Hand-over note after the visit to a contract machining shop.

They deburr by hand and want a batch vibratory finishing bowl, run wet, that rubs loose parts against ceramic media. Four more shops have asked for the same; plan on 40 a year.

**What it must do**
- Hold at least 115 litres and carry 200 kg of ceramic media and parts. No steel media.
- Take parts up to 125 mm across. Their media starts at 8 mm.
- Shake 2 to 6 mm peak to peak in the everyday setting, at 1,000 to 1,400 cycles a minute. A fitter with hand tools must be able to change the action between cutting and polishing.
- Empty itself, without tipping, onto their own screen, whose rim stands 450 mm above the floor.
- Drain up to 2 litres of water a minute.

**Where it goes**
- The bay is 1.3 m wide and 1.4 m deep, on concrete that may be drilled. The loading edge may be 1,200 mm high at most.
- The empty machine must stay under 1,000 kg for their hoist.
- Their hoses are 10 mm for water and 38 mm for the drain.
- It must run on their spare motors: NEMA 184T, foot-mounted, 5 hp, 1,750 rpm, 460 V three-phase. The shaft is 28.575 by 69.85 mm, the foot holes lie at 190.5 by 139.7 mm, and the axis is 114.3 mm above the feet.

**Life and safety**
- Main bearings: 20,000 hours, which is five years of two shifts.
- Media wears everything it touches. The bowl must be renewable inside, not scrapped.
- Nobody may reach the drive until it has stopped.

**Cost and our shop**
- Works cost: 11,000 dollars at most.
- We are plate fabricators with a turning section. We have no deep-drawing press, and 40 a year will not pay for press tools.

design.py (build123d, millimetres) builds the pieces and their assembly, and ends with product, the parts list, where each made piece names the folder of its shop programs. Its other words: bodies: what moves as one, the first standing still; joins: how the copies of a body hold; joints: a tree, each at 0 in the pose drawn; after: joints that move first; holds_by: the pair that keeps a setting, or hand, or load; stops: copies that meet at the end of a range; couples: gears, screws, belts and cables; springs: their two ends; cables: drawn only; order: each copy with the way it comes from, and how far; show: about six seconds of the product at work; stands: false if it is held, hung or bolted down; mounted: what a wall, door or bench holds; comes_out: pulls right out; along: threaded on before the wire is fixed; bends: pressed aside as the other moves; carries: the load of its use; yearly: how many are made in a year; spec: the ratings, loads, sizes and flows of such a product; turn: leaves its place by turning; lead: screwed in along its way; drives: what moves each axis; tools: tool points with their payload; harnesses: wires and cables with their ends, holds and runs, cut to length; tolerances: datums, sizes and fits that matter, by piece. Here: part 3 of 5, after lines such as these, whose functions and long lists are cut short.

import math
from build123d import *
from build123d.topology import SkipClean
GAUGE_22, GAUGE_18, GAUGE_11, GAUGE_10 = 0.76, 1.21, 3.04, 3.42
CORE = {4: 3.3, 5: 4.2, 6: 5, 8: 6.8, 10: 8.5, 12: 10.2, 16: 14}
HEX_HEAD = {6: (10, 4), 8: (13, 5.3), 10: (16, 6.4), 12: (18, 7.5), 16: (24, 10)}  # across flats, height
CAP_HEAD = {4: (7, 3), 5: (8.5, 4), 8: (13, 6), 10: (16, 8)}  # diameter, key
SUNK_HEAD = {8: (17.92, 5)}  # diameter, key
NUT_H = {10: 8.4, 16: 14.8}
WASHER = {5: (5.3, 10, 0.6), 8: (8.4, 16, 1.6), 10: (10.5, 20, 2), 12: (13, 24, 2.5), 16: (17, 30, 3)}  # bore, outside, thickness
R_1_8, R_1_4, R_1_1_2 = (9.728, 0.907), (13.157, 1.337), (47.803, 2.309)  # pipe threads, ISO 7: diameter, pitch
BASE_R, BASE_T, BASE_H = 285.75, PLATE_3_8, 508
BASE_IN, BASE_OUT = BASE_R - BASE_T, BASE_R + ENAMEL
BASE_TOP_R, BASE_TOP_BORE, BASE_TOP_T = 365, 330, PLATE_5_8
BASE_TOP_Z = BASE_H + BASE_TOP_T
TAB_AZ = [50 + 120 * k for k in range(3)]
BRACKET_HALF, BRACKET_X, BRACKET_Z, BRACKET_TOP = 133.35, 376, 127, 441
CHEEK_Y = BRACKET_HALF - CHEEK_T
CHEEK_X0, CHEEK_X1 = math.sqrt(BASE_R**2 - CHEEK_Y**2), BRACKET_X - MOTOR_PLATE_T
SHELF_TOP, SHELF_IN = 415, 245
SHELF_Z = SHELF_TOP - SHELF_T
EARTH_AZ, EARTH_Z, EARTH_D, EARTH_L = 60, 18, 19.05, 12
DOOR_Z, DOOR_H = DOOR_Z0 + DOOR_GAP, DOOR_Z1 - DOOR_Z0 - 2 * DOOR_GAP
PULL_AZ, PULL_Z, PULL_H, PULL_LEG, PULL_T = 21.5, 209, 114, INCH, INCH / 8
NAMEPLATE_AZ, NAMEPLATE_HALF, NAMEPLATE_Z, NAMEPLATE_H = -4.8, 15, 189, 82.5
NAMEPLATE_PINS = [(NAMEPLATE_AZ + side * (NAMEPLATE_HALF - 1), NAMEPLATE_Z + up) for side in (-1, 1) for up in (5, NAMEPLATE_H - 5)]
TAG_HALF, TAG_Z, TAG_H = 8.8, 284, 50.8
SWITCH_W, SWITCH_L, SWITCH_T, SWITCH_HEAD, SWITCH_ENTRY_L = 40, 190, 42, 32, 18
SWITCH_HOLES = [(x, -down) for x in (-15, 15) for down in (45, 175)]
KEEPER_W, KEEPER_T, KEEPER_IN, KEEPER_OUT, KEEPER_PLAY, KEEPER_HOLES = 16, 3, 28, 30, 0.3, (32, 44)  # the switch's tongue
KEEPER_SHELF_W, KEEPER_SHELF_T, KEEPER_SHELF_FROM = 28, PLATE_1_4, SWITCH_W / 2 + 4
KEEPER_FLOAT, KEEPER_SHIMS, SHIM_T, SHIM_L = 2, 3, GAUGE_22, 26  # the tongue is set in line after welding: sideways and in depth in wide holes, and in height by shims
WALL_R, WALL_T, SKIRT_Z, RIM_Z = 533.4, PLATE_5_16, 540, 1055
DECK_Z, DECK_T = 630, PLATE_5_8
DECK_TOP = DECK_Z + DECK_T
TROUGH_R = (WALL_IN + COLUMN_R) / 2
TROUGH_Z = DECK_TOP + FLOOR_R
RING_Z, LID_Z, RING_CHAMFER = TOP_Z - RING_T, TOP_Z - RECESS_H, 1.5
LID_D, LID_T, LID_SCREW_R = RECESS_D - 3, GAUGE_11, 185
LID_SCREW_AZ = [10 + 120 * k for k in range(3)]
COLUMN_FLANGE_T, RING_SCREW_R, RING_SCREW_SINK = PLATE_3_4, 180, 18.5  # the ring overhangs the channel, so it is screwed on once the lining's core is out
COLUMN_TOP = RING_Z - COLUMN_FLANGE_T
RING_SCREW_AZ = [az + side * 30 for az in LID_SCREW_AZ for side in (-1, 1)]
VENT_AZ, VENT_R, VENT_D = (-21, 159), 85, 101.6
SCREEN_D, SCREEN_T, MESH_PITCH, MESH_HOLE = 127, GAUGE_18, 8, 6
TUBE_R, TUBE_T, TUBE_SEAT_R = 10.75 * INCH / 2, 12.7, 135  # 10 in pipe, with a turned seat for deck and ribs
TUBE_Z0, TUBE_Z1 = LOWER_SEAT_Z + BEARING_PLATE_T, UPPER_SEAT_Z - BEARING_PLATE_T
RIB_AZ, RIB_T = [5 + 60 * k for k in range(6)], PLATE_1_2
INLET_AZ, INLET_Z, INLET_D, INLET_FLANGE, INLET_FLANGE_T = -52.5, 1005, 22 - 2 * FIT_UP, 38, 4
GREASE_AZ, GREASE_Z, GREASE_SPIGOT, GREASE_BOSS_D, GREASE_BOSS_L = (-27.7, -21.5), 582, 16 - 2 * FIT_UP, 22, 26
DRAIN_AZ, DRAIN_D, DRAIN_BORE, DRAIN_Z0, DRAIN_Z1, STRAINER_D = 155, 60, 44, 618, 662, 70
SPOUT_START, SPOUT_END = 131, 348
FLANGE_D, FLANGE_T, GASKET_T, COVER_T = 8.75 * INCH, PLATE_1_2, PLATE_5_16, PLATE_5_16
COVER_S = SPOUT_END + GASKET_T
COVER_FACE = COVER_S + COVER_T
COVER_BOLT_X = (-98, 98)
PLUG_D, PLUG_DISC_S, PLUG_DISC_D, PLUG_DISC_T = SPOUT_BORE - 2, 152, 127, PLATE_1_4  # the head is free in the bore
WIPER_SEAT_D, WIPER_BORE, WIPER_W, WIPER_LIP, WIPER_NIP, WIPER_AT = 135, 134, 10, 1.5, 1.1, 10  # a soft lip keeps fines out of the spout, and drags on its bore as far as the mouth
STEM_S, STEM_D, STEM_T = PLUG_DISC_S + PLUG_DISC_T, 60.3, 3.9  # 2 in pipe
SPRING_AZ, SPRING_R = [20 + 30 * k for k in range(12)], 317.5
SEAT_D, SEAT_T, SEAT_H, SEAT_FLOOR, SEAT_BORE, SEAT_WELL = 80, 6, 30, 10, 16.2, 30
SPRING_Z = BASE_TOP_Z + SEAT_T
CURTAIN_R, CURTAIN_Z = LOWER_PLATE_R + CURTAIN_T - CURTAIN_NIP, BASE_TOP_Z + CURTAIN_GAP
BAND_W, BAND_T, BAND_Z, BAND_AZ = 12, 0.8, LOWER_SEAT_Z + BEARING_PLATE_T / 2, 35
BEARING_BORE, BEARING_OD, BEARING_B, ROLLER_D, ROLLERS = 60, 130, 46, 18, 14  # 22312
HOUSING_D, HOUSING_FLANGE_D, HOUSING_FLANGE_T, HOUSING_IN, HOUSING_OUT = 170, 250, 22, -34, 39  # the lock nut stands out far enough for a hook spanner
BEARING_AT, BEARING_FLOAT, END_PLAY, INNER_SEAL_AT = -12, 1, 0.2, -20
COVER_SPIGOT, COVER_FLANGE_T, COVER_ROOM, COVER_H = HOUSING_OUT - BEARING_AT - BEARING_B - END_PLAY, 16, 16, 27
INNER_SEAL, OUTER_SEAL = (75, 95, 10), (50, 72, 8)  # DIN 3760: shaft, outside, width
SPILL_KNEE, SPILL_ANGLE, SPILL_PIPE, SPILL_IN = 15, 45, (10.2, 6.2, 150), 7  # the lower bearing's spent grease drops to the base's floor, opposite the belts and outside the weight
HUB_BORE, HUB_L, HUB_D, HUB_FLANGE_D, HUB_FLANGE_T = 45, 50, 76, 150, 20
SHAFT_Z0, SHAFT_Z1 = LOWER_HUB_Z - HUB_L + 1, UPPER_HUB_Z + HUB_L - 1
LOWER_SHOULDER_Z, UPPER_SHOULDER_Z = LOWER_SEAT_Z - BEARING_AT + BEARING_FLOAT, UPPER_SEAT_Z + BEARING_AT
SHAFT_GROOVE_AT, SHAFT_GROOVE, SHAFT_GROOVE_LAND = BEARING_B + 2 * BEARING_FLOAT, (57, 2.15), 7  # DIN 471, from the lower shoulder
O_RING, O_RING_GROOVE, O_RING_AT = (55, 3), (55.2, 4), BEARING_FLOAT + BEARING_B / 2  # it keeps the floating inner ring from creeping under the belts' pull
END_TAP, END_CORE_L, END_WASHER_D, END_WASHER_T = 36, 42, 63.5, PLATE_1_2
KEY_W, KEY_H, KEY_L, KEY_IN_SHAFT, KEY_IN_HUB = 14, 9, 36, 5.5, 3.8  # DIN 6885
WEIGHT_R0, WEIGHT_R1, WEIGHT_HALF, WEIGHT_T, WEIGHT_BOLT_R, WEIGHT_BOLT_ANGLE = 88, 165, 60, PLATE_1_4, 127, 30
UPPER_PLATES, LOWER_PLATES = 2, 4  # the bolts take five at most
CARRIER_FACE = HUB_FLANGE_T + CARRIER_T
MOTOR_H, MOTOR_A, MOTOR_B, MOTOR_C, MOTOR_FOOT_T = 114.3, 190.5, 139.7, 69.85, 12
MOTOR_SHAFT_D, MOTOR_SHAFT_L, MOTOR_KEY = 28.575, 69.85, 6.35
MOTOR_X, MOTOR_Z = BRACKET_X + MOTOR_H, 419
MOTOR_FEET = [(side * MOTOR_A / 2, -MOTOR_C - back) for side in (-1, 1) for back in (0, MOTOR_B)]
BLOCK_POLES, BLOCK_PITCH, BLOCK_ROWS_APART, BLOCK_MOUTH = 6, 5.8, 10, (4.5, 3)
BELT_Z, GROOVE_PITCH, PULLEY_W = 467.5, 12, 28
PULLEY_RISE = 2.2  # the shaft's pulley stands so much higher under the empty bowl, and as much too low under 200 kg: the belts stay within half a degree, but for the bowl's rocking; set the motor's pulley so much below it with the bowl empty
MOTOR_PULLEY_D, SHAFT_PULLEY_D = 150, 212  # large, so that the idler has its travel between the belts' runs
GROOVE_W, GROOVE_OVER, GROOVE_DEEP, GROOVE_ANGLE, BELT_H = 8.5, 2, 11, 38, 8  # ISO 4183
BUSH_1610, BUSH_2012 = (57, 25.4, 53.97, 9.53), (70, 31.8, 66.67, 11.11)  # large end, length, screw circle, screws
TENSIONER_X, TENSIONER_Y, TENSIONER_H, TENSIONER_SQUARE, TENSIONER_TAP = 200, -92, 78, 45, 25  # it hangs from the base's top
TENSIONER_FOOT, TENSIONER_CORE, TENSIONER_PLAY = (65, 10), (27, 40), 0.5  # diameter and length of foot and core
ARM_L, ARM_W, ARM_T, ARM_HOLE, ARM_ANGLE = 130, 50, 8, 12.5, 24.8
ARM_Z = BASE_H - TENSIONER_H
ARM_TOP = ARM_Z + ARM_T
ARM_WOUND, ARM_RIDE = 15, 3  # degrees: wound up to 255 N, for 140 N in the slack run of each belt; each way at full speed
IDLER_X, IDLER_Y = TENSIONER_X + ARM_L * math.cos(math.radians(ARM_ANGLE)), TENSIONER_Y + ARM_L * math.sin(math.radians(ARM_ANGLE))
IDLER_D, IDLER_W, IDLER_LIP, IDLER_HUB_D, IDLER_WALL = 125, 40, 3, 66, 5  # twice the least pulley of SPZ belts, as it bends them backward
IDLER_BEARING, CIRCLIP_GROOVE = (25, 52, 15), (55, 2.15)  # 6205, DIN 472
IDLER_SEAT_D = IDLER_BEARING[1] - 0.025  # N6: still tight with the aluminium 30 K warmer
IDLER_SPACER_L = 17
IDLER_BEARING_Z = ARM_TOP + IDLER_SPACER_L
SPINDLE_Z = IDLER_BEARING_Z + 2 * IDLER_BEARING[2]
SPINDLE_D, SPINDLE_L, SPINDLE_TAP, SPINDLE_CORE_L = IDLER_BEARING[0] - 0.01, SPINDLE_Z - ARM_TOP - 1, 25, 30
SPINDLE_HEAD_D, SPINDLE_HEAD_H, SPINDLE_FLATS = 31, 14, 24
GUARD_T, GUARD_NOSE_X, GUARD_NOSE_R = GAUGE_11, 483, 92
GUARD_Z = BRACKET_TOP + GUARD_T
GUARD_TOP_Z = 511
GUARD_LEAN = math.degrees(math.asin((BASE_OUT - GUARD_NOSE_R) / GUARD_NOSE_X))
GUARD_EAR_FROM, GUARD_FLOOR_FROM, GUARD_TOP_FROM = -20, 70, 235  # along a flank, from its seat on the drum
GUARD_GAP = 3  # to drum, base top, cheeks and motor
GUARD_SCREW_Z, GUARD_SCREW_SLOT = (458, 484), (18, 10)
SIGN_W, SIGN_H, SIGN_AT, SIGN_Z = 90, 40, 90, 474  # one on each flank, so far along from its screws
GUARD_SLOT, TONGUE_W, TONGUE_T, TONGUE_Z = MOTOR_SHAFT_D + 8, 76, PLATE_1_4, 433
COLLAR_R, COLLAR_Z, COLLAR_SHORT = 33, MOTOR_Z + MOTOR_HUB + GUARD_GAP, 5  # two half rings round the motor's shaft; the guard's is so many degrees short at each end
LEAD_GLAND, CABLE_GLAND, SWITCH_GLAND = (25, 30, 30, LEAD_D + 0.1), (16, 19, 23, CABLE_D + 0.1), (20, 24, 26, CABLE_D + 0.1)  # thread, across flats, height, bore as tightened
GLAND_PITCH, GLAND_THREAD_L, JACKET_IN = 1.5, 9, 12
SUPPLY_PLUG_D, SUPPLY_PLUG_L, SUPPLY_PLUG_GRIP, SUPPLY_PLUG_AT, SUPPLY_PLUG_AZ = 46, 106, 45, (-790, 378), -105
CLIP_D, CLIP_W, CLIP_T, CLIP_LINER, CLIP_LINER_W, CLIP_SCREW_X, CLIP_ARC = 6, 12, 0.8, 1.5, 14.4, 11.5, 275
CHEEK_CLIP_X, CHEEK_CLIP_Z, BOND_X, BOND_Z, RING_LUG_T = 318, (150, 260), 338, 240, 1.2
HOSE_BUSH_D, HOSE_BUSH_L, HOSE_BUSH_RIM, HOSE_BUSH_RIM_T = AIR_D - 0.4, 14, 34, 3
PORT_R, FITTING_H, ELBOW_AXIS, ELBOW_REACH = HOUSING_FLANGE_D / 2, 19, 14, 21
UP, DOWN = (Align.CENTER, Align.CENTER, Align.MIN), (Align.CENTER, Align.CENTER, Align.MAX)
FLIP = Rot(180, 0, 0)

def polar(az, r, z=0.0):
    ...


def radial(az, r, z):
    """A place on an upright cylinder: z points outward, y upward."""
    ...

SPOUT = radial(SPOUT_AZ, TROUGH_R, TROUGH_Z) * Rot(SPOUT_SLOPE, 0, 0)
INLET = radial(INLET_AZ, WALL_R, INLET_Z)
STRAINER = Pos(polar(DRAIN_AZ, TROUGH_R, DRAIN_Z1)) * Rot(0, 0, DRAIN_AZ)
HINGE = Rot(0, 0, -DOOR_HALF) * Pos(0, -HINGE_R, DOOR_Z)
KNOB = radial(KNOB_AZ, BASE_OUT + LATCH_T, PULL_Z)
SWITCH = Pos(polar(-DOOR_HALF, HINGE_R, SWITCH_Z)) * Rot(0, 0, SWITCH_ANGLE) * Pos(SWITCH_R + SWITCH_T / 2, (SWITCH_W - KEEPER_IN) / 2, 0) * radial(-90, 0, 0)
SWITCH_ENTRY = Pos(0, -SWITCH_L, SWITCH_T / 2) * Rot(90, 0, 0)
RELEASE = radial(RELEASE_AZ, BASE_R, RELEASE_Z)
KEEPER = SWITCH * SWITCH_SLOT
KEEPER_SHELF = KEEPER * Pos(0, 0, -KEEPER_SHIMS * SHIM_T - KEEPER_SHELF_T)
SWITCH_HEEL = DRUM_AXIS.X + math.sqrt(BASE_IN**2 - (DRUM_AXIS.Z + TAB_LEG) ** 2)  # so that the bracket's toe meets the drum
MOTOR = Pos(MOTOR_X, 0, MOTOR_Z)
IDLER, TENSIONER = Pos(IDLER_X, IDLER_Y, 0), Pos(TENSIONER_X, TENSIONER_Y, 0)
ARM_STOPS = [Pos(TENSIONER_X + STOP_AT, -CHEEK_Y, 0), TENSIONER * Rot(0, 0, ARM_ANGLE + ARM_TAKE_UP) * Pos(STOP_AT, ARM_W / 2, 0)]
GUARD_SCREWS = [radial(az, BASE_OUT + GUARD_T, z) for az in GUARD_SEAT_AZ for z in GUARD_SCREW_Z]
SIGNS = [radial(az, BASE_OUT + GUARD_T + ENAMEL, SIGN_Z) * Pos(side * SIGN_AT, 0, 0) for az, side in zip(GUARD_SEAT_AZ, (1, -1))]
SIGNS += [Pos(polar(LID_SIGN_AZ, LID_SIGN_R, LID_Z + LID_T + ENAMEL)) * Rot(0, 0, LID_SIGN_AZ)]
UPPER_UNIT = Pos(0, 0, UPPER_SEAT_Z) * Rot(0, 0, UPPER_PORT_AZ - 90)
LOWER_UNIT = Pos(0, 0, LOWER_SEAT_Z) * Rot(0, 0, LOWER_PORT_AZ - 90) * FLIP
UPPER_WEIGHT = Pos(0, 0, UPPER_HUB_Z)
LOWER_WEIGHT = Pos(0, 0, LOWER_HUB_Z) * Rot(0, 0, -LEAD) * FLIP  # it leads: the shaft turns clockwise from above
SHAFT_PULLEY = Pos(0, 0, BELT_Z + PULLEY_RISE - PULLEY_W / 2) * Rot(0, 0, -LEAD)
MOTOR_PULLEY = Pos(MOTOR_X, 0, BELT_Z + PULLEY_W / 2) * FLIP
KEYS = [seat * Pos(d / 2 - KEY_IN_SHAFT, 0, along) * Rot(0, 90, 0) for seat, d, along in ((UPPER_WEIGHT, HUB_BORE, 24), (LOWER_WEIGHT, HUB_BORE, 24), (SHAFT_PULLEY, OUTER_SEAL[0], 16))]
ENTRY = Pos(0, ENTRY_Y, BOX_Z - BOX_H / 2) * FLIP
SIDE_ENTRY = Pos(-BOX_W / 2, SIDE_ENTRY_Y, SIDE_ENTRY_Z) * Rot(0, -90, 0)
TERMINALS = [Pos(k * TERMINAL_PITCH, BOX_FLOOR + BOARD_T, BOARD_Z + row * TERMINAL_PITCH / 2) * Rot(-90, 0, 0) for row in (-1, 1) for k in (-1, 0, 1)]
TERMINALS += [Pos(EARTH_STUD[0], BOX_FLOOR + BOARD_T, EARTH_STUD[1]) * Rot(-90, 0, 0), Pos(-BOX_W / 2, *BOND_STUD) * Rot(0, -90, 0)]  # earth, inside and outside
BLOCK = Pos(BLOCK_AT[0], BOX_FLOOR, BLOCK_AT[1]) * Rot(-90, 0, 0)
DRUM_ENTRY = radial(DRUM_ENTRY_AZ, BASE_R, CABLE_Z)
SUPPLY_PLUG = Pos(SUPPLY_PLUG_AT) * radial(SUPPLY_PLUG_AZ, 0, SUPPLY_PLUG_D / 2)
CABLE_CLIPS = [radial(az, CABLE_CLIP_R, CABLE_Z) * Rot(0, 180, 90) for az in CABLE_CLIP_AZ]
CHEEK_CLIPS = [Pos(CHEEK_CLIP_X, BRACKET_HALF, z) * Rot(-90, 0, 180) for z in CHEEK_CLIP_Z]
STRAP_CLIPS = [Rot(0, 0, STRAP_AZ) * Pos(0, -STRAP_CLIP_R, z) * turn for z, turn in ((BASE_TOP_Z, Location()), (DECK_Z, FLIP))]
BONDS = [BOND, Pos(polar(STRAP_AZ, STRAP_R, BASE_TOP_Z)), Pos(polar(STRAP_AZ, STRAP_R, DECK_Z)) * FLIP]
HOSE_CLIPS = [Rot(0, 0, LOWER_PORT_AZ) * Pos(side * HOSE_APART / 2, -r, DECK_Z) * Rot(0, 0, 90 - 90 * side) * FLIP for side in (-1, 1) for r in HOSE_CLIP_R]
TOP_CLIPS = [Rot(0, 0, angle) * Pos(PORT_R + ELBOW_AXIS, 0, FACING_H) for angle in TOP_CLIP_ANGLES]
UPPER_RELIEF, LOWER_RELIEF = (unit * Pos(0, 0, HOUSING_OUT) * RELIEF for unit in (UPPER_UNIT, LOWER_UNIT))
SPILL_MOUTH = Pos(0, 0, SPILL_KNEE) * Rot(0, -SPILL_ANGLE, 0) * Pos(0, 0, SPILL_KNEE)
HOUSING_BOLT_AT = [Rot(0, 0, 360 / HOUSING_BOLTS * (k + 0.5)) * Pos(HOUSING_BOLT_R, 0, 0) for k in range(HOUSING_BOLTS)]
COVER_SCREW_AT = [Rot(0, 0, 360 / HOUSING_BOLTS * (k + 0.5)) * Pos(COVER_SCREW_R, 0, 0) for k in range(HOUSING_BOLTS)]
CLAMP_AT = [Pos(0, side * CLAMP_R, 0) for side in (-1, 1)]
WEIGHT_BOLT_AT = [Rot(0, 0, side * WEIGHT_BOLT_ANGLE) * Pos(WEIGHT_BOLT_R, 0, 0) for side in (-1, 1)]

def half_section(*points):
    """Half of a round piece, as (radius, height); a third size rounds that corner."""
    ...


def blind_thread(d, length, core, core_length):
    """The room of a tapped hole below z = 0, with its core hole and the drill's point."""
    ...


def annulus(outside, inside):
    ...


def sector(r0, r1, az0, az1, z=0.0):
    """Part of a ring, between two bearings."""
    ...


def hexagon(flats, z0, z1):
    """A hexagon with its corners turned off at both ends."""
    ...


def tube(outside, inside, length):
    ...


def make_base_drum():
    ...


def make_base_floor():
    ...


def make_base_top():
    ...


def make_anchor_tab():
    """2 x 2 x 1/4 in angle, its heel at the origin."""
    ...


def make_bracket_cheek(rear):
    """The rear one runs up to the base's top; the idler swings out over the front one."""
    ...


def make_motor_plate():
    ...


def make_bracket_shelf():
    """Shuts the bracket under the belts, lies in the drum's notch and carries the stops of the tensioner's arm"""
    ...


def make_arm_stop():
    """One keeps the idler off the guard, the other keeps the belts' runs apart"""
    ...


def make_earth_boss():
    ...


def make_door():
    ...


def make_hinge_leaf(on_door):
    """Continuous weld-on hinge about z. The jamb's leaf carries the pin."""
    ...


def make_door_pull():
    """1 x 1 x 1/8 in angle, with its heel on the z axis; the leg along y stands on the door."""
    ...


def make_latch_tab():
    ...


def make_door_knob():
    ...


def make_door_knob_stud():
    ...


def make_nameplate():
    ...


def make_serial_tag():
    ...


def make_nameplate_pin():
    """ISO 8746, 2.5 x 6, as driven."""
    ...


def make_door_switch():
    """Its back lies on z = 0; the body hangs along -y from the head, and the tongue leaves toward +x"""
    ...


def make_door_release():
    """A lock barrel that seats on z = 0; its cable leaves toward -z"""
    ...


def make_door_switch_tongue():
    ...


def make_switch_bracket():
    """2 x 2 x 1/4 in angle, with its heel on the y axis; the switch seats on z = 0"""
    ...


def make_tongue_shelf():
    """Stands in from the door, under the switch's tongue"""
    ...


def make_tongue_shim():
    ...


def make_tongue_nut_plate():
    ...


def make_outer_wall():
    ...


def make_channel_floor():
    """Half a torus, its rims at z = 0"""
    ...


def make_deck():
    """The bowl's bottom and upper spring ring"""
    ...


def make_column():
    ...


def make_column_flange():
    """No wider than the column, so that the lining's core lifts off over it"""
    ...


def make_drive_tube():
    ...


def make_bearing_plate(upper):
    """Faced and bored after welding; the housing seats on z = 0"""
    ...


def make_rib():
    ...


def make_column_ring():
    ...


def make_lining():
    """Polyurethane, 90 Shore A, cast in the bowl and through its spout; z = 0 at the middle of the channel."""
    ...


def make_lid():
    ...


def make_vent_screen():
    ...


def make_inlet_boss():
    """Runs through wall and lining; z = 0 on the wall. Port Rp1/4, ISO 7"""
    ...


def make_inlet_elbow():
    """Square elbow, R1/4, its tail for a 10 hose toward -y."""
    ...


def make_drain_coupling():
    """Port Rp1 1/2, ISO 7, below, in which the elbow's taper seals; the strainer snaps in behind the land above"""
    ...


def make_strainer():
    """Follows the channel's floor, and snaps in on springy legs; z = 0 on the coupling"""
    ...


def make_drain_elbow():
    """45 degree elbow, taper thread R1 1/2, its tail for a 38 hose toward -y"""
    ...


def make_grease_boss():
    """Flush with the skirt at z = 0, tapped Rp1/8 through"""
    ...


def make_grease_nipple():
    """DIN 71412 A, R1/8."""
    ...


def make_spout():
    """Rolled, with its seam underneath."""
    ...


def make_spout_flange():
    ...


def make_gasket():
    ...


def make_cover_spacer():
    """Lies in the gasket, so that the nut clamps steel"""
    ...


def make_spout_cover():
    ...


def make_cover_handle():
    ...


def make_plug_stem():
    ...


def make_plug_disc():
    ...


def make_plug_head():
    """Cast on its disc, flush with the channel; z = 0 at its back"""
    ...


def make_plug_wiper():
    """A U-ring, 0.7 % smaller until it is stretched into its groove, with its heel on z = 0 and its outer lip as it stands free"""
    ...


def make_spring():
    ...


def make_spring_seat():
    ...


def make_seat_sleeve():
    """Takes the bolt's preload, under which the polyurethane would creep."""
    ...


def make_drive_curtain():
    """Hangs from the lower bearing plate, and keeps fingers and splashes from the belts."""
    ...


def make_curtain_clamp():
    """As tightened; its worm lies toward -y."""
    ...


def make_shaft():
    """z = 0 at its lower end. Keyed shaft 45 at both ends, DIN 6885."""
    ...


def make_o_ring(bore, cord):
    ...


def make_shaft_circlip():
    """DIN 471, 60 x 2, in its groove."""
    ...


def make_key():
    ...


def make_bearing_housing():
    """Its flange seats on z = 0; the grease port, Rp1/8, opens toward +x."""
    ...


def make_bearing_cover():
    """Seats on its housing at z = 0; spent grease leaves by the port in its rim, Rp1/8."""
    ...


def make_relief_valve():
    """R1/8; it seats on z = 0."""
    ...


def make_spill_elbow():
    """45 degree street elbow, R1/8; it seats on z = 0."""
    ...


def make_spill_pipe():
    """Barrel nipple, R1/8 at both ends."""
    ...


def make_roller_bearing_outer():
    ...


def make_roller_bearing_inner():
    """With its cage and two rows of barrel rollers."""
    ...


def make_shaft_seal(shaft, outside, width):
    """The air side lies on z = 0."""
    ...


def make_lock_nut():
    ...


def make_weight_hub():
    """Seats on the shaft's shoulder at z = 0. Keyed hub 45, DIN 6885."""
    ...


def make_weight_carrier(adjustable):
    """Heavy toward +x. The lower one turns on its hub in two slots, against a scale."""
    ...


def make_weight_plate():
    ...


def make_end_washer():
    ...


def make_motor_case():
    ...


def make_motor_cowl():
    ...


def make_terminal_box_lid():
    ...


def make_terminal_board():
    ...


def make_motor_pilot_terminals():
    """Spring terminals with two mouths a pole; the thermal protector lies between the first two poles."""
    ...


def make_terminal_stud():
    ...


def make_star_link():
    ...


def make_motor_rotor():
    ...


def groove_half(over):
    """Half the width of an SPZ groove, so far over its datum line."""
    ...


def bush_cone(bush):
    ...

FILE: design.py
def make_pulley(datum, bush):
    """Two SPZ grooves; the taper bush's large end lies on z = 0."""
    r, (large, small), length = datum / 2, bush_cone(bush), bush[1]
    root = GROOVE_OVER - GROOVE_DEEP
    grooves = [(r + over, PULLEY_W / 2 + side * GROOVE_PITCH / 2 + flank * groove_half(over)) for side in (-1, 1) for over, flank in ((GROOVE_OVER, -1), (root, -1), (root, 1), (GROOVE_OVER, 1))]
    hub, rim = large + 13, r + root - 6
    with BuildPart() as pulley:
        revolve(half_section((large, 0), (hub, 0), (hub, 8), (rim, 8), (rim, 0), (r + GROOVE_OVER, 0), *grooves, (r + GROOVE_OVER, PULLEY_W), (rim, PULLEY_W), (rim, 20), (hub, 20), (hub, length), (small, length)), Axis.Z)
        with PolarLocations(bush[2] / 2, 2, 90):
            Cylinder(bush[3] / 2, 19, align=UP, mode=Mode.SUBTRACT)
    return pulley.part


def make_taper_bush(bush, bore, key_w, key_deep):
    """As tightened, with its two grub screws; the keyway lies toward +x."""
    with BuildPart() as cone:
        Cone(*bush_cone(bush), bush[1], align=UP)
        Hole(bore / 2 - 0.02)
        Box(bore / 2 + key_deep, key_w, bush[1], align=(Align.MIN, Align.CENTER, Align.MIN), mode=Mode.SUBTRACT)
        Box(bush[0], 1.5, bush[1], align=(Align.MAX, Align.CENTER, Align.MIN), mode=Mode.SUBTRACT)
        with PolarLocations(bush[2] / 2, 2, 90):
            Cylinder(bush[3] / 2, 16, align=UP)
        with BuildSketch():
            with PolarLocations(bush[2] / 2, 2, 90):
                RegularPolygon(2.5, 6, major_radius=False)
        extrude(amount=5, mode=Mode.SUBTRACT)
    return cone.part


def belt_section(at, out):
    """Across the belt at a point of its pitch line; its back looks toward out."""
    low = GROOVE_OVER - BELT_H
    with BuildSketch(Plane(origin=at, x_dir=out, z_dir=out.rotate(Axis.Z, 90))) as section:
        Polygon((GROOVE_OVER, -groove_half(GROOVE_OVER)), (GROOVE_OVER, groove_half(GROOVE_OVER)), (low, groove_half(low)), (low, -groove_half(low)), align=None)
    return section.sketch


def make_belt():
    """Anticlockwise round both pulleys, and the other way round the idler on its back."""
    wheels = [(Vector(0, 0, PULLEY_RISE), SHAFT_PULLEY_D / 2), (Vector(IDLER_X, IDLER_Y), -IDLER_D / 2 - GROOVE_OVER), (Vector(MOTOR_X, 0), MOTOR_PULLEY_D / 2)]
    runs = []
    for (a, ra), (b, rb) in zip(wheels, wheels[1:] + wheels[:1]):
        apart = Vector(b.X - a.X, b.Y - a.Y)
        out = apart.normalized().rotate(Axis.Z, -math.degrees(math.acos((ra - rb) / apart.length)))
        runs.append((out, a + out * ra, b + out * rb, Axis(b, (0, 0, rb))))
    with BuildPart() as belt:
        for (out, start, end, wheel), (onward, *_) in zip(runs, runs[1:] + runs[:1]):
            extrude(belt_section(start, out), (end - start).length, dir=(end - start).normalized())
            revolve(belt_section(end, out), wheel, out.get_signed_angle(onward, wheel.direction) % 360)
    return belt.part


def make_idler_wheel():
    """z = 0 under its bearings, where the circlip bears."""
    bore, top = IDLER_SEAT_D / 2, 2 * IDLER_BEARING[2] + IDLER_LIP
    low, r, groove, wide = top - IDLER_W, IDLER_D / 2, CIRCLIP_GROOVE[0] / 2, CIRCLIP_GROOVE[1]
    with BuildPart() as wheel:
        revolve(half_section((bore + 0.5, low), (r - 1, low), (r, low + 1), (r, top - 1), (r - 1, top), (bore - 3, top), (bore - 3, top - IDLER_LIP), (bore, top - IDLER_LIP), (bore, 0),
                             (groove, 0), (groove, -wide), (bore, -wide), (bore, low + 0.5)), Axis.Z)  # groove DIN 472
        with BuildSketch(Plane.XY.offset(low)):
            add(annulus(r - IDLER_WALL, IDLER_HUB_D / 2))
        extrude(amount=IDLER_W - IDLER_WALL, mode=Mode.SUBTRACT)
    return wheel.part


def make_idler_spindle():
    """Its head bears on z = 0; a bolt through the tensioner's arm draws it against bearings and spacer."""
    head, r = SPINDLE_HEAD_D / 2, SPINDLE_D / 2
    with BuildPart() as spindle:
        revolve(half_section((0, -SPINDLE_HEAD_H), (head, -SPINDLE_HEAD_H), (head, 0), (r, 0), (r, SPINDLE_L - 0.5), (r - 0.5, SPINDLE_L), (0, SPINDLE_L)), Axis.Z)
        with Locations((0, 0, SPINDLE_L)):
            add(blind_thread(12, SPINDLE_TAP, CORE[12], SPINDLE_CORE_L), mode=Mode.SUBTRACT)
        with Locations((0, 0, -SPINDLE_HEAD_H)):
            with GridLocations(0, SPINDLE_FLATS + 10, 1, 2):
                Box(SPINDLE_HEAD_D, 10, SPINDLE_HEAD_H, mode=Mode.SUBTRACT)
    return spindle.part


def make_idler_spacer():
    return tube(SPINDLE_HEAD_D / 2, IDLER_BEARING[0] / 2 + 0.1, IDLER_SPACER_L)


def make_idler_bearing(outer):
    bore, outside, width = IDLER_BEARING
    with BuildPart() as ring:
        extrude(annulus(outside / 2, 16.85) if outer else annulus(16.8, bore / 2), width)
        chamfer(ring.edges().filter_by(GeomType.CIRCLE).group_by(SortBy.RADIUS)[-1 if outer else 0], 1)
    return ring.part


def make_circlip():
    """DIN 472, 52 x 2, in its groove."""
    with BuildPart() as clip:
        with BuildSketch():
            add(annulus(CIRCLIP_GROOVE[0] / 2, 22.8))
            with Locations((-6.3, -22.5), (6.3, -22.5)):
                Circle(2.8)
                Circle(1.25, mode=Mode.SUBTRACT)
            Rectangle(7.6, 30, align=(Align.CENTER, Align.MAX), mode=Mode.SUBTRACT)
        extrude(amount=2)
    return clip.part


def make_tensioner_body():
    """Its foot seats on z = 0, held by one bolt; a spanner on the square winds it up."""
    top = TENSIONER_H - ARM_T - TENSIONER_PLAY
    with BuildPart() as body:
        Cylinder(TENSIONER_FOOT[0] / 2, TENSIONER_FOOT[1], align=UP)
        with BuildSketch():
            RectangleRounded(TENSIONER_SQUARE, TENSIONER_SQUARE, 6)
        extrude(amount=top)
        Cylinder(12 / 2, TENSIONER_TAP, align=UP, mode=Mode.SUBTRACT)
        with Locations((0, 0, top)):
            Hole(TENSIONER_CORE[0] / 2 + 0.05, TENSIONER_CORE[1] - TENSIONER_PLAY)
    return body.part


def make_tensioner_arm():
    """Its core stands in the body's rubber cords, at the origin; the idler sits toward -x."""
    with BuildPart() as arm:
        with BuildSketch():
            SlotCenterPoint((-ARM_L / 2, 0), (0, 0), ARM_W)
        extrude(amount=ARM_T)
        Cylinder(TENSIONER_CORE[0] / 2, TENSIONER_CORE[1], align=DOWN)
        with Locations((-ARM_L, 0)):
            Hole(ARM_HOLE / 2)
    return arm.part


def guard_outline(out, start):
    """The guard in plan, so far outside its inner face; its flanks are cut square at start."""
    across, along = Vector(polar(GUARD_LEAN, 1)), Vector(polar(GUARD_LEAN + 90, 1))
    touch, end = Vector(GUARD_NOSE_X, 0) + across * (GUARD_NOSE_R + out), across * (BASE_OUT + out) + along * start
    with BuildSketch() as plan:
        with BuildLine():
            Polyline((touch.X, -touch.Y), (end.X, -end.Y), (start / along.X, 0), end, touch)
            ThreePointArc(touch, (GUARD_NOSE_X + GUARD_NOSE_R + out, 0), (touch.X, -touch.Y))
        make_face()
    return plan.sketch


def make_guard_band():
    """It steps down to pass under the base's top."""
    with BuildPart() as band:
        for start, top in ((GUARD_EAR_FROM, BASE_H - GUARD_GAP), (GUARD_TOP_FROM, GUARD_TOP_Z)):
            with BuildSketch():
                add(guard_outline(GUARD_T, start))
                add(guard_outline(0, start - 1), mode=Mode.SUBTRACT)
            extrude(amount=top - GUARD_Z)
        with BuildSketch(*[Plane(Pos(0, 0, -GUARD_Z) * screw) for screw in GUARD_SCREWS]):
            SlotOverall(*GUARD_SCREW_SLOT)
        extrude(amount=2 * GUARD_T, both=True, mode=Mode.SUBTRACT)
    return band.part


def make_guard_top():
    with BuildPart() as top:
        with BuildSketch():
            add(guard_outline(GUARD_T, GUARD_TOP_FROM))
            Circle(BASE_TOP_R + GUARD_GAP, mode=Mode.SUBTRACT)
        extrude(amount=GUARD_T)
    return top.part


def make_guard_floor():
    """Cut out round drum and cheeks, and slotted to pass the motor's shaft"""
    with BuildPart() as floor:
        with BuildSketch():
            add(guard_outline(GUARD_T, GUARD_FLOOR_FROM))
            Circle(BASE_R + GUARD_GAP, mode=Mode.SUBTRACT)
            RectangleRounded(2 * (CHEEK_X1 + GUARD_GAP), 2 * (BRACKET_HALF + GUARD_GAP), GUARD_GAP, mode=Mode.SUBTRACT)
            SlotCenterToCenter(2 * MOTOR_X, GUARD_SLOT, mode=Mode.SUBTRACT)
        extrude(amount=GUARD_T)
    return floor.part


def make_guard_tongue():
    """Stays on the motor plate, and shuts the slot in the guard's floor; the motor's shaft stands at the origin"""
    with BuildPart() as tongue:
        with BuildSketch() as outline:
            Rectangle(MOTOR_X - CHEEK_X1, TONGUE_W, align=(Align.MAX, Align.CENTER))
            Circle(GUARD_SLOT / 2, mode=Mode.SUBTRACT)
            fillet(outline.vertices().group_by(Axis.X)[-1], 4)
        extrude(amount=TONGUE_T)
    return tongue.part


def make_warning_sign():
    """It says to lock off the supply and wait out the run-down before a screw is turned."""
    with BuildPart() as sign:
        with BuildSketch():
            RectangleRounded(SIGN_W, SIGN_H, 4)
        extrude(amount=GAUGE_22)
    return sign.part


def collar_span(on_guard):
    """From and to which bearing, and how high."""
    return (COLLAR_SHORT, 180 - COLLAR_SHORT, BRACKET_TOP - COLLAR_Z) if on_guard else (-180, 0, TONGUE_Z - COLLAR_Z)


def make_shaft_collar(on_guard):
    """Half a ring that hangs from the guard's floor or from its tongue, down to the motor's end shield"""
    az0, az1, high = collar_span(on_guard)
    with BuildPart() as collar:
        extrude(sector(COLLAR_R - GUARD_T, COLLAR_R, az0, az1), high)
    return collar.part


# Wiring and grease lines


def make_gland(d, flats, high, bore):
    """As tightened; it seats on z = 0."""
    with BuildPart() as gland:
        revolve(half_section((0, -GLAND_THREAD_L), (d / 2 - 0.7, -GLAND_THREAD_L), (d / 2, 0.7 - GLAND_THREAD_L), (d / 2, 0), (0.47 * flats, 0), (0.47 * flats, 0.8 * high), (bore / 2 + 2.5, high), (0, high)), Axis.Z)
        with BuildSketch(Plane.XY, Plane.XY.offset(0.35 * high)):  # body and dome nut
            RegularPolygon(flats / 2, 6, major_radius=False)
        extrude(amount=0.28 * high)
        Hole(bore / 2)
    return gland.part


def make_supply_plug():
    """The lead enters at z = 0"""
    r, length = SUPPLY_PLUG_D / 2, SUPPLY_PLUG_L
    with BuildPart() as plug:
        revolve(half_section((0, 0), (14, 0), (17, 6), (17, 24), (r - 3, 27), (r - 3, 66), (r, 68), (r, length - 1), (r - 1, length), (r - 4, length), (r - 4, length - 16), (0, length - 16)), Axis.Z)
        with BuildSketch(Plane.XY.offset(10)):
            RegularPolygon(18, 6, major_radius=False)
        extrude(amount=12)
        with Locations((0, 0, length - 16)):
            for circle, count, pin in ((13, 4, 3.6), (5, BLOCK_POLES, 2)):  # power and pilot contacts
                with PolarLocations(circle, count):
                    Cylinder(pin / 2, 12, align=UP)
        Cylinder(LEAD_GLAND[3] / 2, SUPPLY_PLUG_GRIP, align=UP, mode=Mode.SUBTRACT)
    return plug.part


def clip_axis(d):
    return d / 2 + CLIP_LINER + CLIP_T


def make_clip_band(d, screw_x):
    """The line runs along y above the origin."""
    axis, end = clip_axis(d), screw_x + CLIP_W / 2
    loop, bend, upper = axis - CLIP_T / 2, CLIP_LINER + CLIP_T / 2, 1.5 * CLIP_T + 0.2
    fall = math.degrees(math.asin((axis - upper - bend) / (loop + bend)))
    knee = (loop + bend) * math.cos(math.radians(fall))
    with BuildPart() as band:
        with BuildLine(Plane.XZ) as path:
            Line((end, CLIP_T / 2), (0, CLIP_T / 2))
            CenterArc((0, axis), loop, -90, -270 - fall)
            CenterArc((knee, upper + bend), bend, 180 - fall, 90 + fall)
            Line((knee, upper), (end, upper))
        with BuildSketch(Plane.YZ.offset(end)):
            Rectangle(CLIP_W, CLIP_T, align=(Align.CENTER, Align.MIN))
        sweep(path=path.line)
        with Locations((screw_x, 0)):
            Hole(5.3 / 2)
        fillet(band.edges().filter_by(Axis.Z).group_by(Axis.X)[-1], 0.4 * CLIP_W)
    return band.part


def make_clip_liner(d, arc):
    with BuildPart() as liner:
        with BuildSketch(Plane.YZ) as strip:
            with Locations((0, CLIP_T)):
                Rectangle(CLIP_LINER_W, CLIP_LINER, align=(Align.CENTER, Align.MIN))
        extrude(amount=2)
        revolve(strip.sketch, Axis((0, 0, clip_axis(d)), (0, 1, 0)), arc)
    return liner.part


def make_hose_bush():
    """Keeps the upper grease line off the edge of its hole; the rim seats on z = 0."""
    with BuildPart() as bush:
        Cylinder(HOSE_BUSH_D / 2, HOSE_BUSH_L, align=DOWN)
        chamfer(bush.edges().sort_by(Axis.Z)[0], 1.5)
        Cylinder(HOSE_BUSH_RIM / 2, HOSE_BUSH_RIM_T, align=UP)
        Hole(CLIP_D / 2)
    return bush.part


def make_grease_fitting(elbow):
    """It seats on z = 0; the elbow takes its hose from -y."""
    mouth = Pos(0, -ELBOW_REACH, ELBOW_AXIS) * Rot(90, 0, 0) if elbow else Pos(0, 0, FITTING_H)
    with BuildPart() as fitting:
        revolve(shank(R_1_8[0], 6), Axis.Z)
        with BuildSketch():
            RegularPolygon(13 / 2, 6, major_radius=False)
        extrude(amount=5)
        if elbow:
            with Locations((0, 0, 5)):
                Box(12.4, 12.4, ELBOW_AXIS + 1.5, align=UP)
        with Locations(mouth):
            Cylinder(11.8 / 2, 16, align=DOWN)
            Cylinder(CLIP_D / 2, 13, align=DOWN, mode=Mode.SUBTRACT)
            Cylinder(3 / 2, ELBOW_REACH, align=DOWN, mode=Mode.SUBTRACT)
        Cylinder(4.5 / 2, 2 * ELBOW_AXIS + 5, mode=Mode.SUBTRACT)
    return fitting.part


# Fasteners


def shank(d, length):
    return half_section((0, 0), (0, -length), (d / 2 - 0.6, -length), (d / 2, 0.6 - length), (d / 2, 0))


def make_hex_bolt(d, length):
    with BuildPart() as bolt:
        revolve(shank(d, length), Axis.Z)
        add(hexagon(HEX_HEAD[d][0], 0, HEX_HEAD[d][1]))
    return bolt.part


def make_cap_screw(d, length):
    with BuildPart() as screw:
        revolve(shank(d, length), Axis.Z)
        Cylinder(CAP_HEAD[d][0] / 2, d, align=UP)
        chamfer(screw.edges().sort_by(Axis.Z)[-1], d / 10)
        with BuildSketch(Plane.XY.offset(d)):
            RegularPolygon(CAP_HEAD[d][1] / 2, 6, major_radius=False)
        extrude(amount=-0.55 * d, mode=Mode.SUBTRACT)
    return screw.part


def make_sunk_screw(d, length):
    """The top of its head lies on z = 0."""
    head, key = SUNK_HEAD[d]
    with BuildPart() as screw:
        revolve(shank(d, length), Axis.Z)
        Cone(d / 2, head / 2, (head - d) / 2, align=DOWN)
        with BuildSketch():
            RegularPolygon(key / 2, 6, major_radius=False)
        extrude(amount=-0.44 * d, mode=Mode.SUBTRACT)
    return screw.part


def make_nut(d):
    """With a nylon collar."""
    flats, high = HEX_HEAD[d][0], NUT_H[d]
    with BuildPart() as nut:
        add(hexagon(flats, 0, high))
        with Locations((0, 0, high)):
            Cone(0.47 * flats, 0.4 * flats, 0.3 * d, align=UP)
        Hole(d / 2)
    return nut.part


def make_washer(d):
    return tube(WASHER[d][1] / 2, WASHER[d][0] / 2, WASHER[d][2])


def placed(piece, places):
    return [place * piece for place in places]


if __name__ == "__main__":
    units, weights = (UPPER_UNIT, LOWER_UNIT), (UPPER_WEIGHT, LOWER_WEIGHT)
    bearings = [unit * Pos(0, 0, BEARING_AT) for unit in units]
    seats = [Pos(polar(az, SPRING_R, BASE_TOP_Z)) for az in SPRING_AZ] + [Pos(polar(az, SPRING_R, DECK_Z)) * FLIP for az in SPRING_AZ]
    stacks = ((UPPER_WEIGHT, UPPER_PLATES), (LOWER_WEIGHT, LOWER_PLATES))
    stack_tops = [weight * at * Pos(0, 0, CARRIER_FACE + n * WEIGHT_T) for weight, n in stacks for at in WEIGHT_BOLT_AT]
    clamps = [weight * at * Pos(0, 0, CARRIER_FACE) for weight in weights for at in CLAMP_AT]
    flange_bolts = [unit * at * Pos(0, 0, HOUSING_FLANGE_T) for unit in units for at in HOUSING_BOLT_AT]
    feet = [MOTOR * Pos(MOTOR_FOOT_T - MOTOR_H, y, z) * Rot(0, 90, 0) for y, z in MOTOR_FEET]
    clips = [*HOSE_CLIPS, *[UPPER_UNIT * clip for clip in TOP_CLIPS], *CABLE_CLIPS, *CHEEK_CLIPS, *STRAP_CLIPS]
    idler_bearings = [IDLER * Pos(0, 0, IDLER_BEARING_Z + k * IDLER_BEARING[2]) for k in range(2)]
    on_washer = {d: Pos(0, 0, sizes[2]) for d, sizes in WASHER.items()}

    assembly = Compound(children=[
        Location() * make_base_drum(),  # Base drum-1
        Location() * make_base_floor(),  # Base floor-1
        Pos(0, 0, BASE_H) * make_base_top(),  # Base top-1
        *placed(make_anchor_tab(), [Rot(0, 0, az + 180) * Pos(0, BASE_R, 0) for az in TAB_AZ]),  # Anchor tab
        Pos(CHEEK_X0, -CHEEK_Y, BRACKET_Z) * Rot(90, 0, 0) * make_bracket_cheek(False),  # Front cheek-1
        Pos(CHEEK_X0, BRACKET_HALF, BRACKET_Z) * Rot(90, 0, 0) * make_bracket_cheek(True),  # Rear cheek-1
        Pos(CHEEK_X1, 0, BRACKET_Z) * Plane.YZ.location * make_motor_plate(),  # Motor plate-1
        Pos(0, 0, SHELF_Z) * make_bracket_shelf(),  # Bracket shelf-1
        *placed(make_arm_stop(), [at * Pos(0, 0, (SHELF_TOP + ARM_TOP) / 2) * Rot(-90, 0, 0) for at in ARM_STOPS]),  # Arm stop
        Pos(MOTOR_X, 0, TONGUE_Z) * make_guard_tongue(),  # Guard tongue-1
        Pos(MOTOR_X, 0, COLLAR_Z) * make_shaft_collar(False),  # Tongue collar-1
        SWITCH * Pos(SWITCH_HEEL, 0, 0) * Rot(0, 180, 0) * make_switch_bracket(),  # Switch bracket-1
        radial(EARTH_AZ, BASE_R, EARTH_Z) * make_earth_boss(),  # Earth boss-1
        radial(EARTH_AZ, BASE_R + EARTH_L, EARTH_Z) * make_hex_bolt(6, 10),  # Earth screw-1

        Pos(0, 0, DOOR_Z) * make_door(),  # Door-1
        HINGE * make_hinge_leaf(False),  # Hinge jamb leaf-1
        HINGE * make_hinge_leaf(True),  # Hinge door leaf-1
        radial(PULL_AZ, BASE_R + PULL_LEG, PULL_Z) * Rot(-90, 0, 0) * make_door_pull(),  # Door pull-1
        Pos(0, 0, PULL_Z) * make_latch_tab(),  # Latch tab-1
        KNOB * make_door_knob(),  # Door knob-1
        KNOB * make_door_knob_stud(),  # Door knob stud-1
        Pos(0, 0, NAMEPLATE_Z) * make_nameplate(),  # Nameplate-1
        Pos(0, 0, TAG_Z) * make_serial_tag(),  # Serial tag-1
        *placed(make_nameplate_pin(), [radial(az, BASE_OUT + GAUGE_22, z) for az, z in NAMEPLATE_PINS]),  # Nameplate pin
        SWITCH * make_door_switch(),  # Door switch-1
        RELEASE * make_door_release(),  # Door release-1
        *placed(make_cap_screw(5, 50), [SWITCH * Pos(x, y, SWITCH_T) for x, y in SWITCH_HOLES]),  # Switch screw, thread lock
        KEEPER_SHELF * make_tongue_shelf(),  # Tongue shelf-1
        *placed(make_tongue_shim(), [KEEPER_SHELF * Pos(0, 0, KEEPER_SHELF_T + k * SHIM_T) for k in range(KEEPER_SHIMS)]),  # Tongue shim
        KEEPER_SHELF * Pos(0, 0, -KEEPER_SHELF_T) * make_tongue_nut_plate(),  # Tongue nut plate-1
        SWITCH * make_door_switch_tongue(),  # Door switch tongue-1
        *placed(make_cap_screw(4, 16), [KEEPER * Pos(x, 0, KEEPER_T) for x in KEEPER_HOLES]),  # Tongue screw, thread lock

        *placed(make_spring(), [Pos(polar(az, SPRING_R, SPRING_Z)) for az in SPRING_AZ]),  # Spring
        *placed(make_spring_seat(), seats),  # Spring seat
        *placed(make_seat_sleeve(), seats),  # Seat sleeve
        *placed(make_washer(10), [seat * Pos(0, 0, SEAT_FLOOR) for seat in seats]),  # Seat washer
        *placed(make_hex_bolt(10, 25), [seat * Pos(0, 0, SEAT_FLOOR) * on_washer[10] for seat in seats]),  # Seat bolt, thread lock

        Pos(0, 0, CURTAIN_Z) * make_drive_curtain(),  # Drive curtain-1
        Pos(0, 0, BAND_Z) * Rot(0, 0, BAND_AZ) * make_curtain_clamp(),  # Curtain clamp-1

        Pos(0, 0, SKIRT_Z) * make_outer_wall(),  # Outer wall-1
        Pos(0, 0, TROUGH_Z) * make_channel_floor(),  # Channel floor-1
        Pos(0, 0, DECK_Z) * make_deck(),  # Deck-1
        Pos(0, 0, DECK_TOP) * make_column(),  # Column-1
        Pos(0, 0, TUBE_Z0) * make_drive_tube(),  # Drive tube-1
        UPPER_UNIT * make_bearing_plate(True),  # Upper bearing plate-1
        LOWER_UNIT * make_bearing_plate(False),  # Lower bearing plate-1
        *placed(make_rib(), [radial(az, TUBE_SEAT_R, TUBE_Z0) * Rot(0, -90, 0) for az in RIB_AZ]),  # Rib
        Pos(0, 0, COLUMN_TOP) * make_column_flange(),  # Column flange-1
        Pos(0, 0, RING_Z) * make_column_ring(),  # Column ring-1
        *placed(make_sunk_screw(8, 35), [Pos(polar(az, RING_SCREW_R, LID_Z - (RING_SCREW_SINK - SUNK_HEAD[8][0]) / 2)) for az in RING_SCREW_AZ]),  # Ring screw, thread lock
        Pos(0, 0, TROUGH_Z) * make_lining(),  # Lining-1
        Pos(0, 0, LID_Z) * make_lid(),  # Lid-1
        *placed(make_vent_screen(), [Pos(polar(az, VENT_R, LID_Z - SCREEN_T)) * Rot(0, 0, az + 45) for az in VENT_AZ]),  # Vent screen
        *placed(make_hex_bolt(6, 16), [Pos(polar(az, LID_SCREW_R, LID_Z + LID_T)) for az in LID_SCREW_AZ]),  # Lid screw, thread lock
        INLET * make_inlet_boss(),  # Inlet boss-1
        INLET * Pos(0, 0, INLET_FLANGE_T) * make_inlet_elbow(),  # Inlet elbow-1
        Pos(polar(DRAIN_AZ, TROUGH_R, DRAIN_Z0)) * make_drain_coupling(),  # Drain coupling-1
        STRAINER * make_strainer(),  # Strainer-1
        Pos(polar(DRAIN_AZ, TROUGH_R, DRAIN_Z0)) * Rot(0, 0, DRAIN_AZ) * make_drain_elbow(),  # Drain elbow-1
        *placed(make_grease_boss(), [radial(az, WALL_R, GREASE_Z) for az in GREASE_AZ]),  # Grease boss
        *placed(make_grease_nipple(), [radial(az, WALL_R, GREASE_Z) for az in GREASE_AZ]),  # Grease nipple

        SPOUT * Pos(0, 0, SPOUT_START) * make_spout(),  # Spout-1
        SPOUT * Pos(0, 0, SPOUT_END - FLANGE_T) * make_spout_flange(),  # Spout flange-1
        *placed(make_hex_bolt(10, 50), [SPOUT * Pos(x, 0, SPOUT_END - FLANGE_T) * FLIP for x in COVER_BOLT_X]),  # Cover bolt, thread lock
        SPOUT * Pos(0, 0, SPOUT_END) * make_gasket(),  # Gasket-1
        *placed(make_cover_spacer(), [SPOUT * Pos(x, 0, SPOUT_END) for x in COVER_BOLT_X]),  # Cover spacer
        SPOUT * Pos(0, 0, COVER_S) * make_spout_cover(),  # Spout cover-1
        SPOUT * Pos(0, 0, COVER_FACE) * Rot(0, 0, 90) * make_cover_handle(),  # Cover handle-1
        SPOUT * Pos(0, 0, STEM_S) * make_plug_stem(),  # Plug stem-1
        SPOUT * Pos(0, 0, PLUG_DISC_S) * make_plug_disc(),  # Plug disc-1
        SPOUT * Pos(0, 0, STEM_S) * make_plug_head(),  # Plug head-1
        SPOUT * Pos(0, 0, STEM_S - WIPER_AT) * FLIP * make_plug_wiper(),  # Plug wiper-1
        *placed(make_washer(10), [SPOUT * Pos(x, 0, COVER_FACE) for x in COVER_BOLT_X]),  # Cover washer
        *placed(make_nut(10), [SPOUT * Pos(x, 0, COVER_FACE) * on_washer[10] for x in COVER_BOLT_X]),  # Cover nut

        Pos(0, 0, SHAFT_Z0) * make_shaft(),  # Shaft-1
        *placed(make_bearing_housing(), units),  # Bearing housing
        *placed(make_washer(16), flange_bolts),  # Housing washer
        *placed(make_hex_bolt(16, 45), [at * on_washer[16] for at in flange_bolts]),  # Housing bolt, thread lock
        *placed(make_shaft_seal(*INNER_SEAL), [unit * Pos(0, 0, INNER_SEAL_AT - INNER_SEAL[2]) for unit in units]),  # Inner seal
        *placed(make_roller_bearing_outer(), bearings),  # Roller bearing outer ring
        *placed(make_roller_bearing_inner(), bearings),  # Roller bearing inner ring
        bearings[0] * Pos(0, 0, BEARING_B) * make_lock_nut(),  # Lock nut-1
        Pos(0, 0, LOWER_SHOULDER_Z - SHAFT_GROOVE_AT) * FLIP * make_shaft_circlip(),  # Shaft circlip-1
        Pos(0, 0, LOWER_SHOULDER_Z - O_RING_AT) * make_o_ring(*O_RING),  # Creep O-ring-1
        *placed(make_bearing_cover(), [unit * Pos(0, 0, HOUSING_OUT) for unit in units]),  # Bearing cover
        *placed(make_shaft_seal(*OUTER_SEAL), [unit * Pos(0, 0, HOUSING_OUT + COVER_ROOM + OUTER_SEAL[2]) * FLIP for unit in units]),  # Outer seal
        *placed(make_cap_screw(8, 30), [unit * at * Pos(0, 0, HOUSING_OUT + COVER_FLANGE_T) for unit in units for at in COVER_SCREW_AT]),  # Cover screw, thread lock
        UPPER_RELIEF * make_relief_valve(),  # Grease relief valve-1
        LOWER_RELIEF * make_spill_elbow(),  # Spill elbow-1
        LOWER_RELIEF * SPILL_MOUTH * Pos(0, 0, -SPILL_IN) * make_spill_pipe(),  # Spill pipe-1
        *placed(make_key(), KEYS),  # Key
        *placed(make_weight_hub(), weights),  # Weight hub
        *placed(make_end_washer(), [weight * Pos(0, 0, HUB_L) for weight in weights]),  # End washer
        *placed(make_hex_bolt(16, 40), [weight * Pos(0, 0, HUB_L + END_WASHER_T) for weight in weights]),  # End bolt, thread lock
        UPPER_WEIGHT * Pos(0, 0, HUB_FLANGE_T) * make_weight_carrier(False),  # Upper weight carrier-1
        LOWER_WEIGHT * Pos(0, 0, HUB_FLANGE_T) * make_weight_carrier(True),  # Lower weight carrier-1
        *placed(make_washer(16), clamps),  # Clamp washer
        *placed(make_hex_bolt(16, 40), [at * on_washer[16] for at in clamps]),  # Clamp bolt, thread lock
        *placed(make_weight_plate(), [weight * Pos(0, 0, CARRIER_FACE + k * WEIGHT_T) for weight, n in stacks for k in range(n)]),  # Weight plate
        *placed(make_hex_bolt(16, 80), [weight * at * Pos(0, 0, HUB_FLANGE_T) * FLIP for weight in weights for at in WEIGHT_BOLT_AT]),  # Weight bolt
        *placed(make_washer(16), stack_tops),  # Weight washer
        *placed(make_nut(16), [at * on_washer[16] for at in stack_tops]),  # Weight nut
        SHAFT_PULLEY * make_pulley(SHAFT_PULLEY_D, BUSH_2012),  # Shaft pulley-1
        SHAFT_PULLEY * make_taper_bush(BUSH_2012, OUTER_SEAL[0], KEY_W, KEY_IN_HUB),  # Shaft taper bush-1

        MOTOR * make_motor_case(),  # Motor case-1
        MOTOR * make_motor_cowl(),  # Motor cowl-1
        MOTOR * make_motor_rotor(),  # Motor rotor-1
        MOTOR * make_terminal_board(),  # Motor terminal board-1
        *placed(make_terminal_stud(), [MOTOR * at for at in TERMINALS]),  # Motor terminal
        MOTOR * BLOCK * make_motor_pilot_terminals(),  # Motor pilot terminals-1
        MOTOR * make_star_link(),  # Motor star link-1
        MOTOR * make_terminal_box_lid(),  # Motor box lid-1
        *placed(make_washer(10), feet),  # Motor washer
        *placed(make_hex_bolt(10, 25), [at * on_washer[10] for at in feet]),  # Motor bolt, thread lock
        MOTOR_PULLEY * make_pulley(MOTOR_PULLEY_D, BUSH_1610),  # Motor pulley-1
        MOTOR_PULLEY * make_taper_bush(BUSH_1610, MOTOR_SHAFT_D, MOTOR_KEY, MOTOR_KEY / 2),  # Motor taper bush-1
        *placed(make_belt(), [Pos(0, 0, BELT_Z + side * GROOVE_PITCH / 2) for side in (-1, 1)]),  # Belt
        TENSIONER * Pos(0, 0, BASE_H) * Rot(0, 0, ARM_ANGLE + ARM_WOUND) * FLIP * make_tensioner_body(),  # Tensioner body-1
        TENSIONER * Pos(0, 0, ARM_TOP) * Rot(0, 0, ARM_ANGLE + 180) * FLIP * make_tensioner_arm(),  # Tensioner arm-1
        TENSIONER * Pos(0, 0, BASE_TOP_Z) * make_washer(12),  # Tensioner washer-1
        TENSIONER * Pos(0, 0, BASE_TOP_Z) * on_washer[12] * make_hex_bolt(12, 40),  # Tensioner bolt, thread lock-1
        IDLER * Pos(0, 0, ARM_Z) * FLIP * make_hex_bolt(12, 30),  # Idler bolt, thread lock-1
        IDLER * Pos(0, 0, SPINDLE_Z) * FLIP * make_idler_spindle(),  # Idler spindle-1
        IDLER * Pos(0, 0, ARM_TOP) * make_idler_spacer(),  # Idler spacer-1
        IDLER * Pos(0, 0, IDLER_BEARING_Z) * make_idler_wheel(),  # Idler wheel-1
        *placed(make_idler_bearing(True), idler_bearings),  # Idler bearing outer ring
        *placed(make_idler_bearing(False), idler_bearings),  # Idler bearing inner ring
        IDLER * Pos(0, 0, IDLER_BEARING_Z) * FLIP * make_circlip(),  # Circlip-1
        Pos(0, 0, GUARD_Z) * make_guard_band(),  # Guard band-1
        Pos(0, 0, GUARD_TOP_Z) * make_guard_top(),  # Guard top-1
        Pos(0, 0, BRACKET_TOP) * make_guard_floor(),  # Guard floor-1
        Pos(MOTOR_X, 0, COLLAR_Z) * make_shaft_collar(True),  # Guard collar-1
        *placed(make_washer(8), GUARD_SCREWS),  # Guard washer
        *placed(make_hex_bolt(8, 16), [at * on_washer[8] for at in GUARD_SCREWS]),  # Guard screw, thread lock
        *placed(make_warning_sign(), SIGNS),  # Warning sign

        MOTOR * ENTRY * make_gland(*LEAD_GLAND),  # Lead gland-1
        *placed(make_gland(*CABLE_GLAND), [MOTOR * SIDE_ENTRY, DRUM_ENTRY]),  # Cable gland
        SWITCH * SWITCH_ENTRY * make_gland(*SWITCH_GLAND),  # Switch gland-1
        *placed(make_washer(5), BONDS),  # Earth lock washer
        *placed(make_cap_screw(5, 10), [at * on_washer[5] * Pos(0, 0, RING_LUG_T) for at in BONDS]),  # Earth bond screw
        SUPPLY_PLUG * make_supply_plug(),  # Supply plug-1
        *placed(make_clip_band(CLIP_D, CLIP_SCREW_X), clips),  # Clip band
        *placed(make_clip_liner(CLIP_D, CLIP_ARC), clips),  # Clip liner
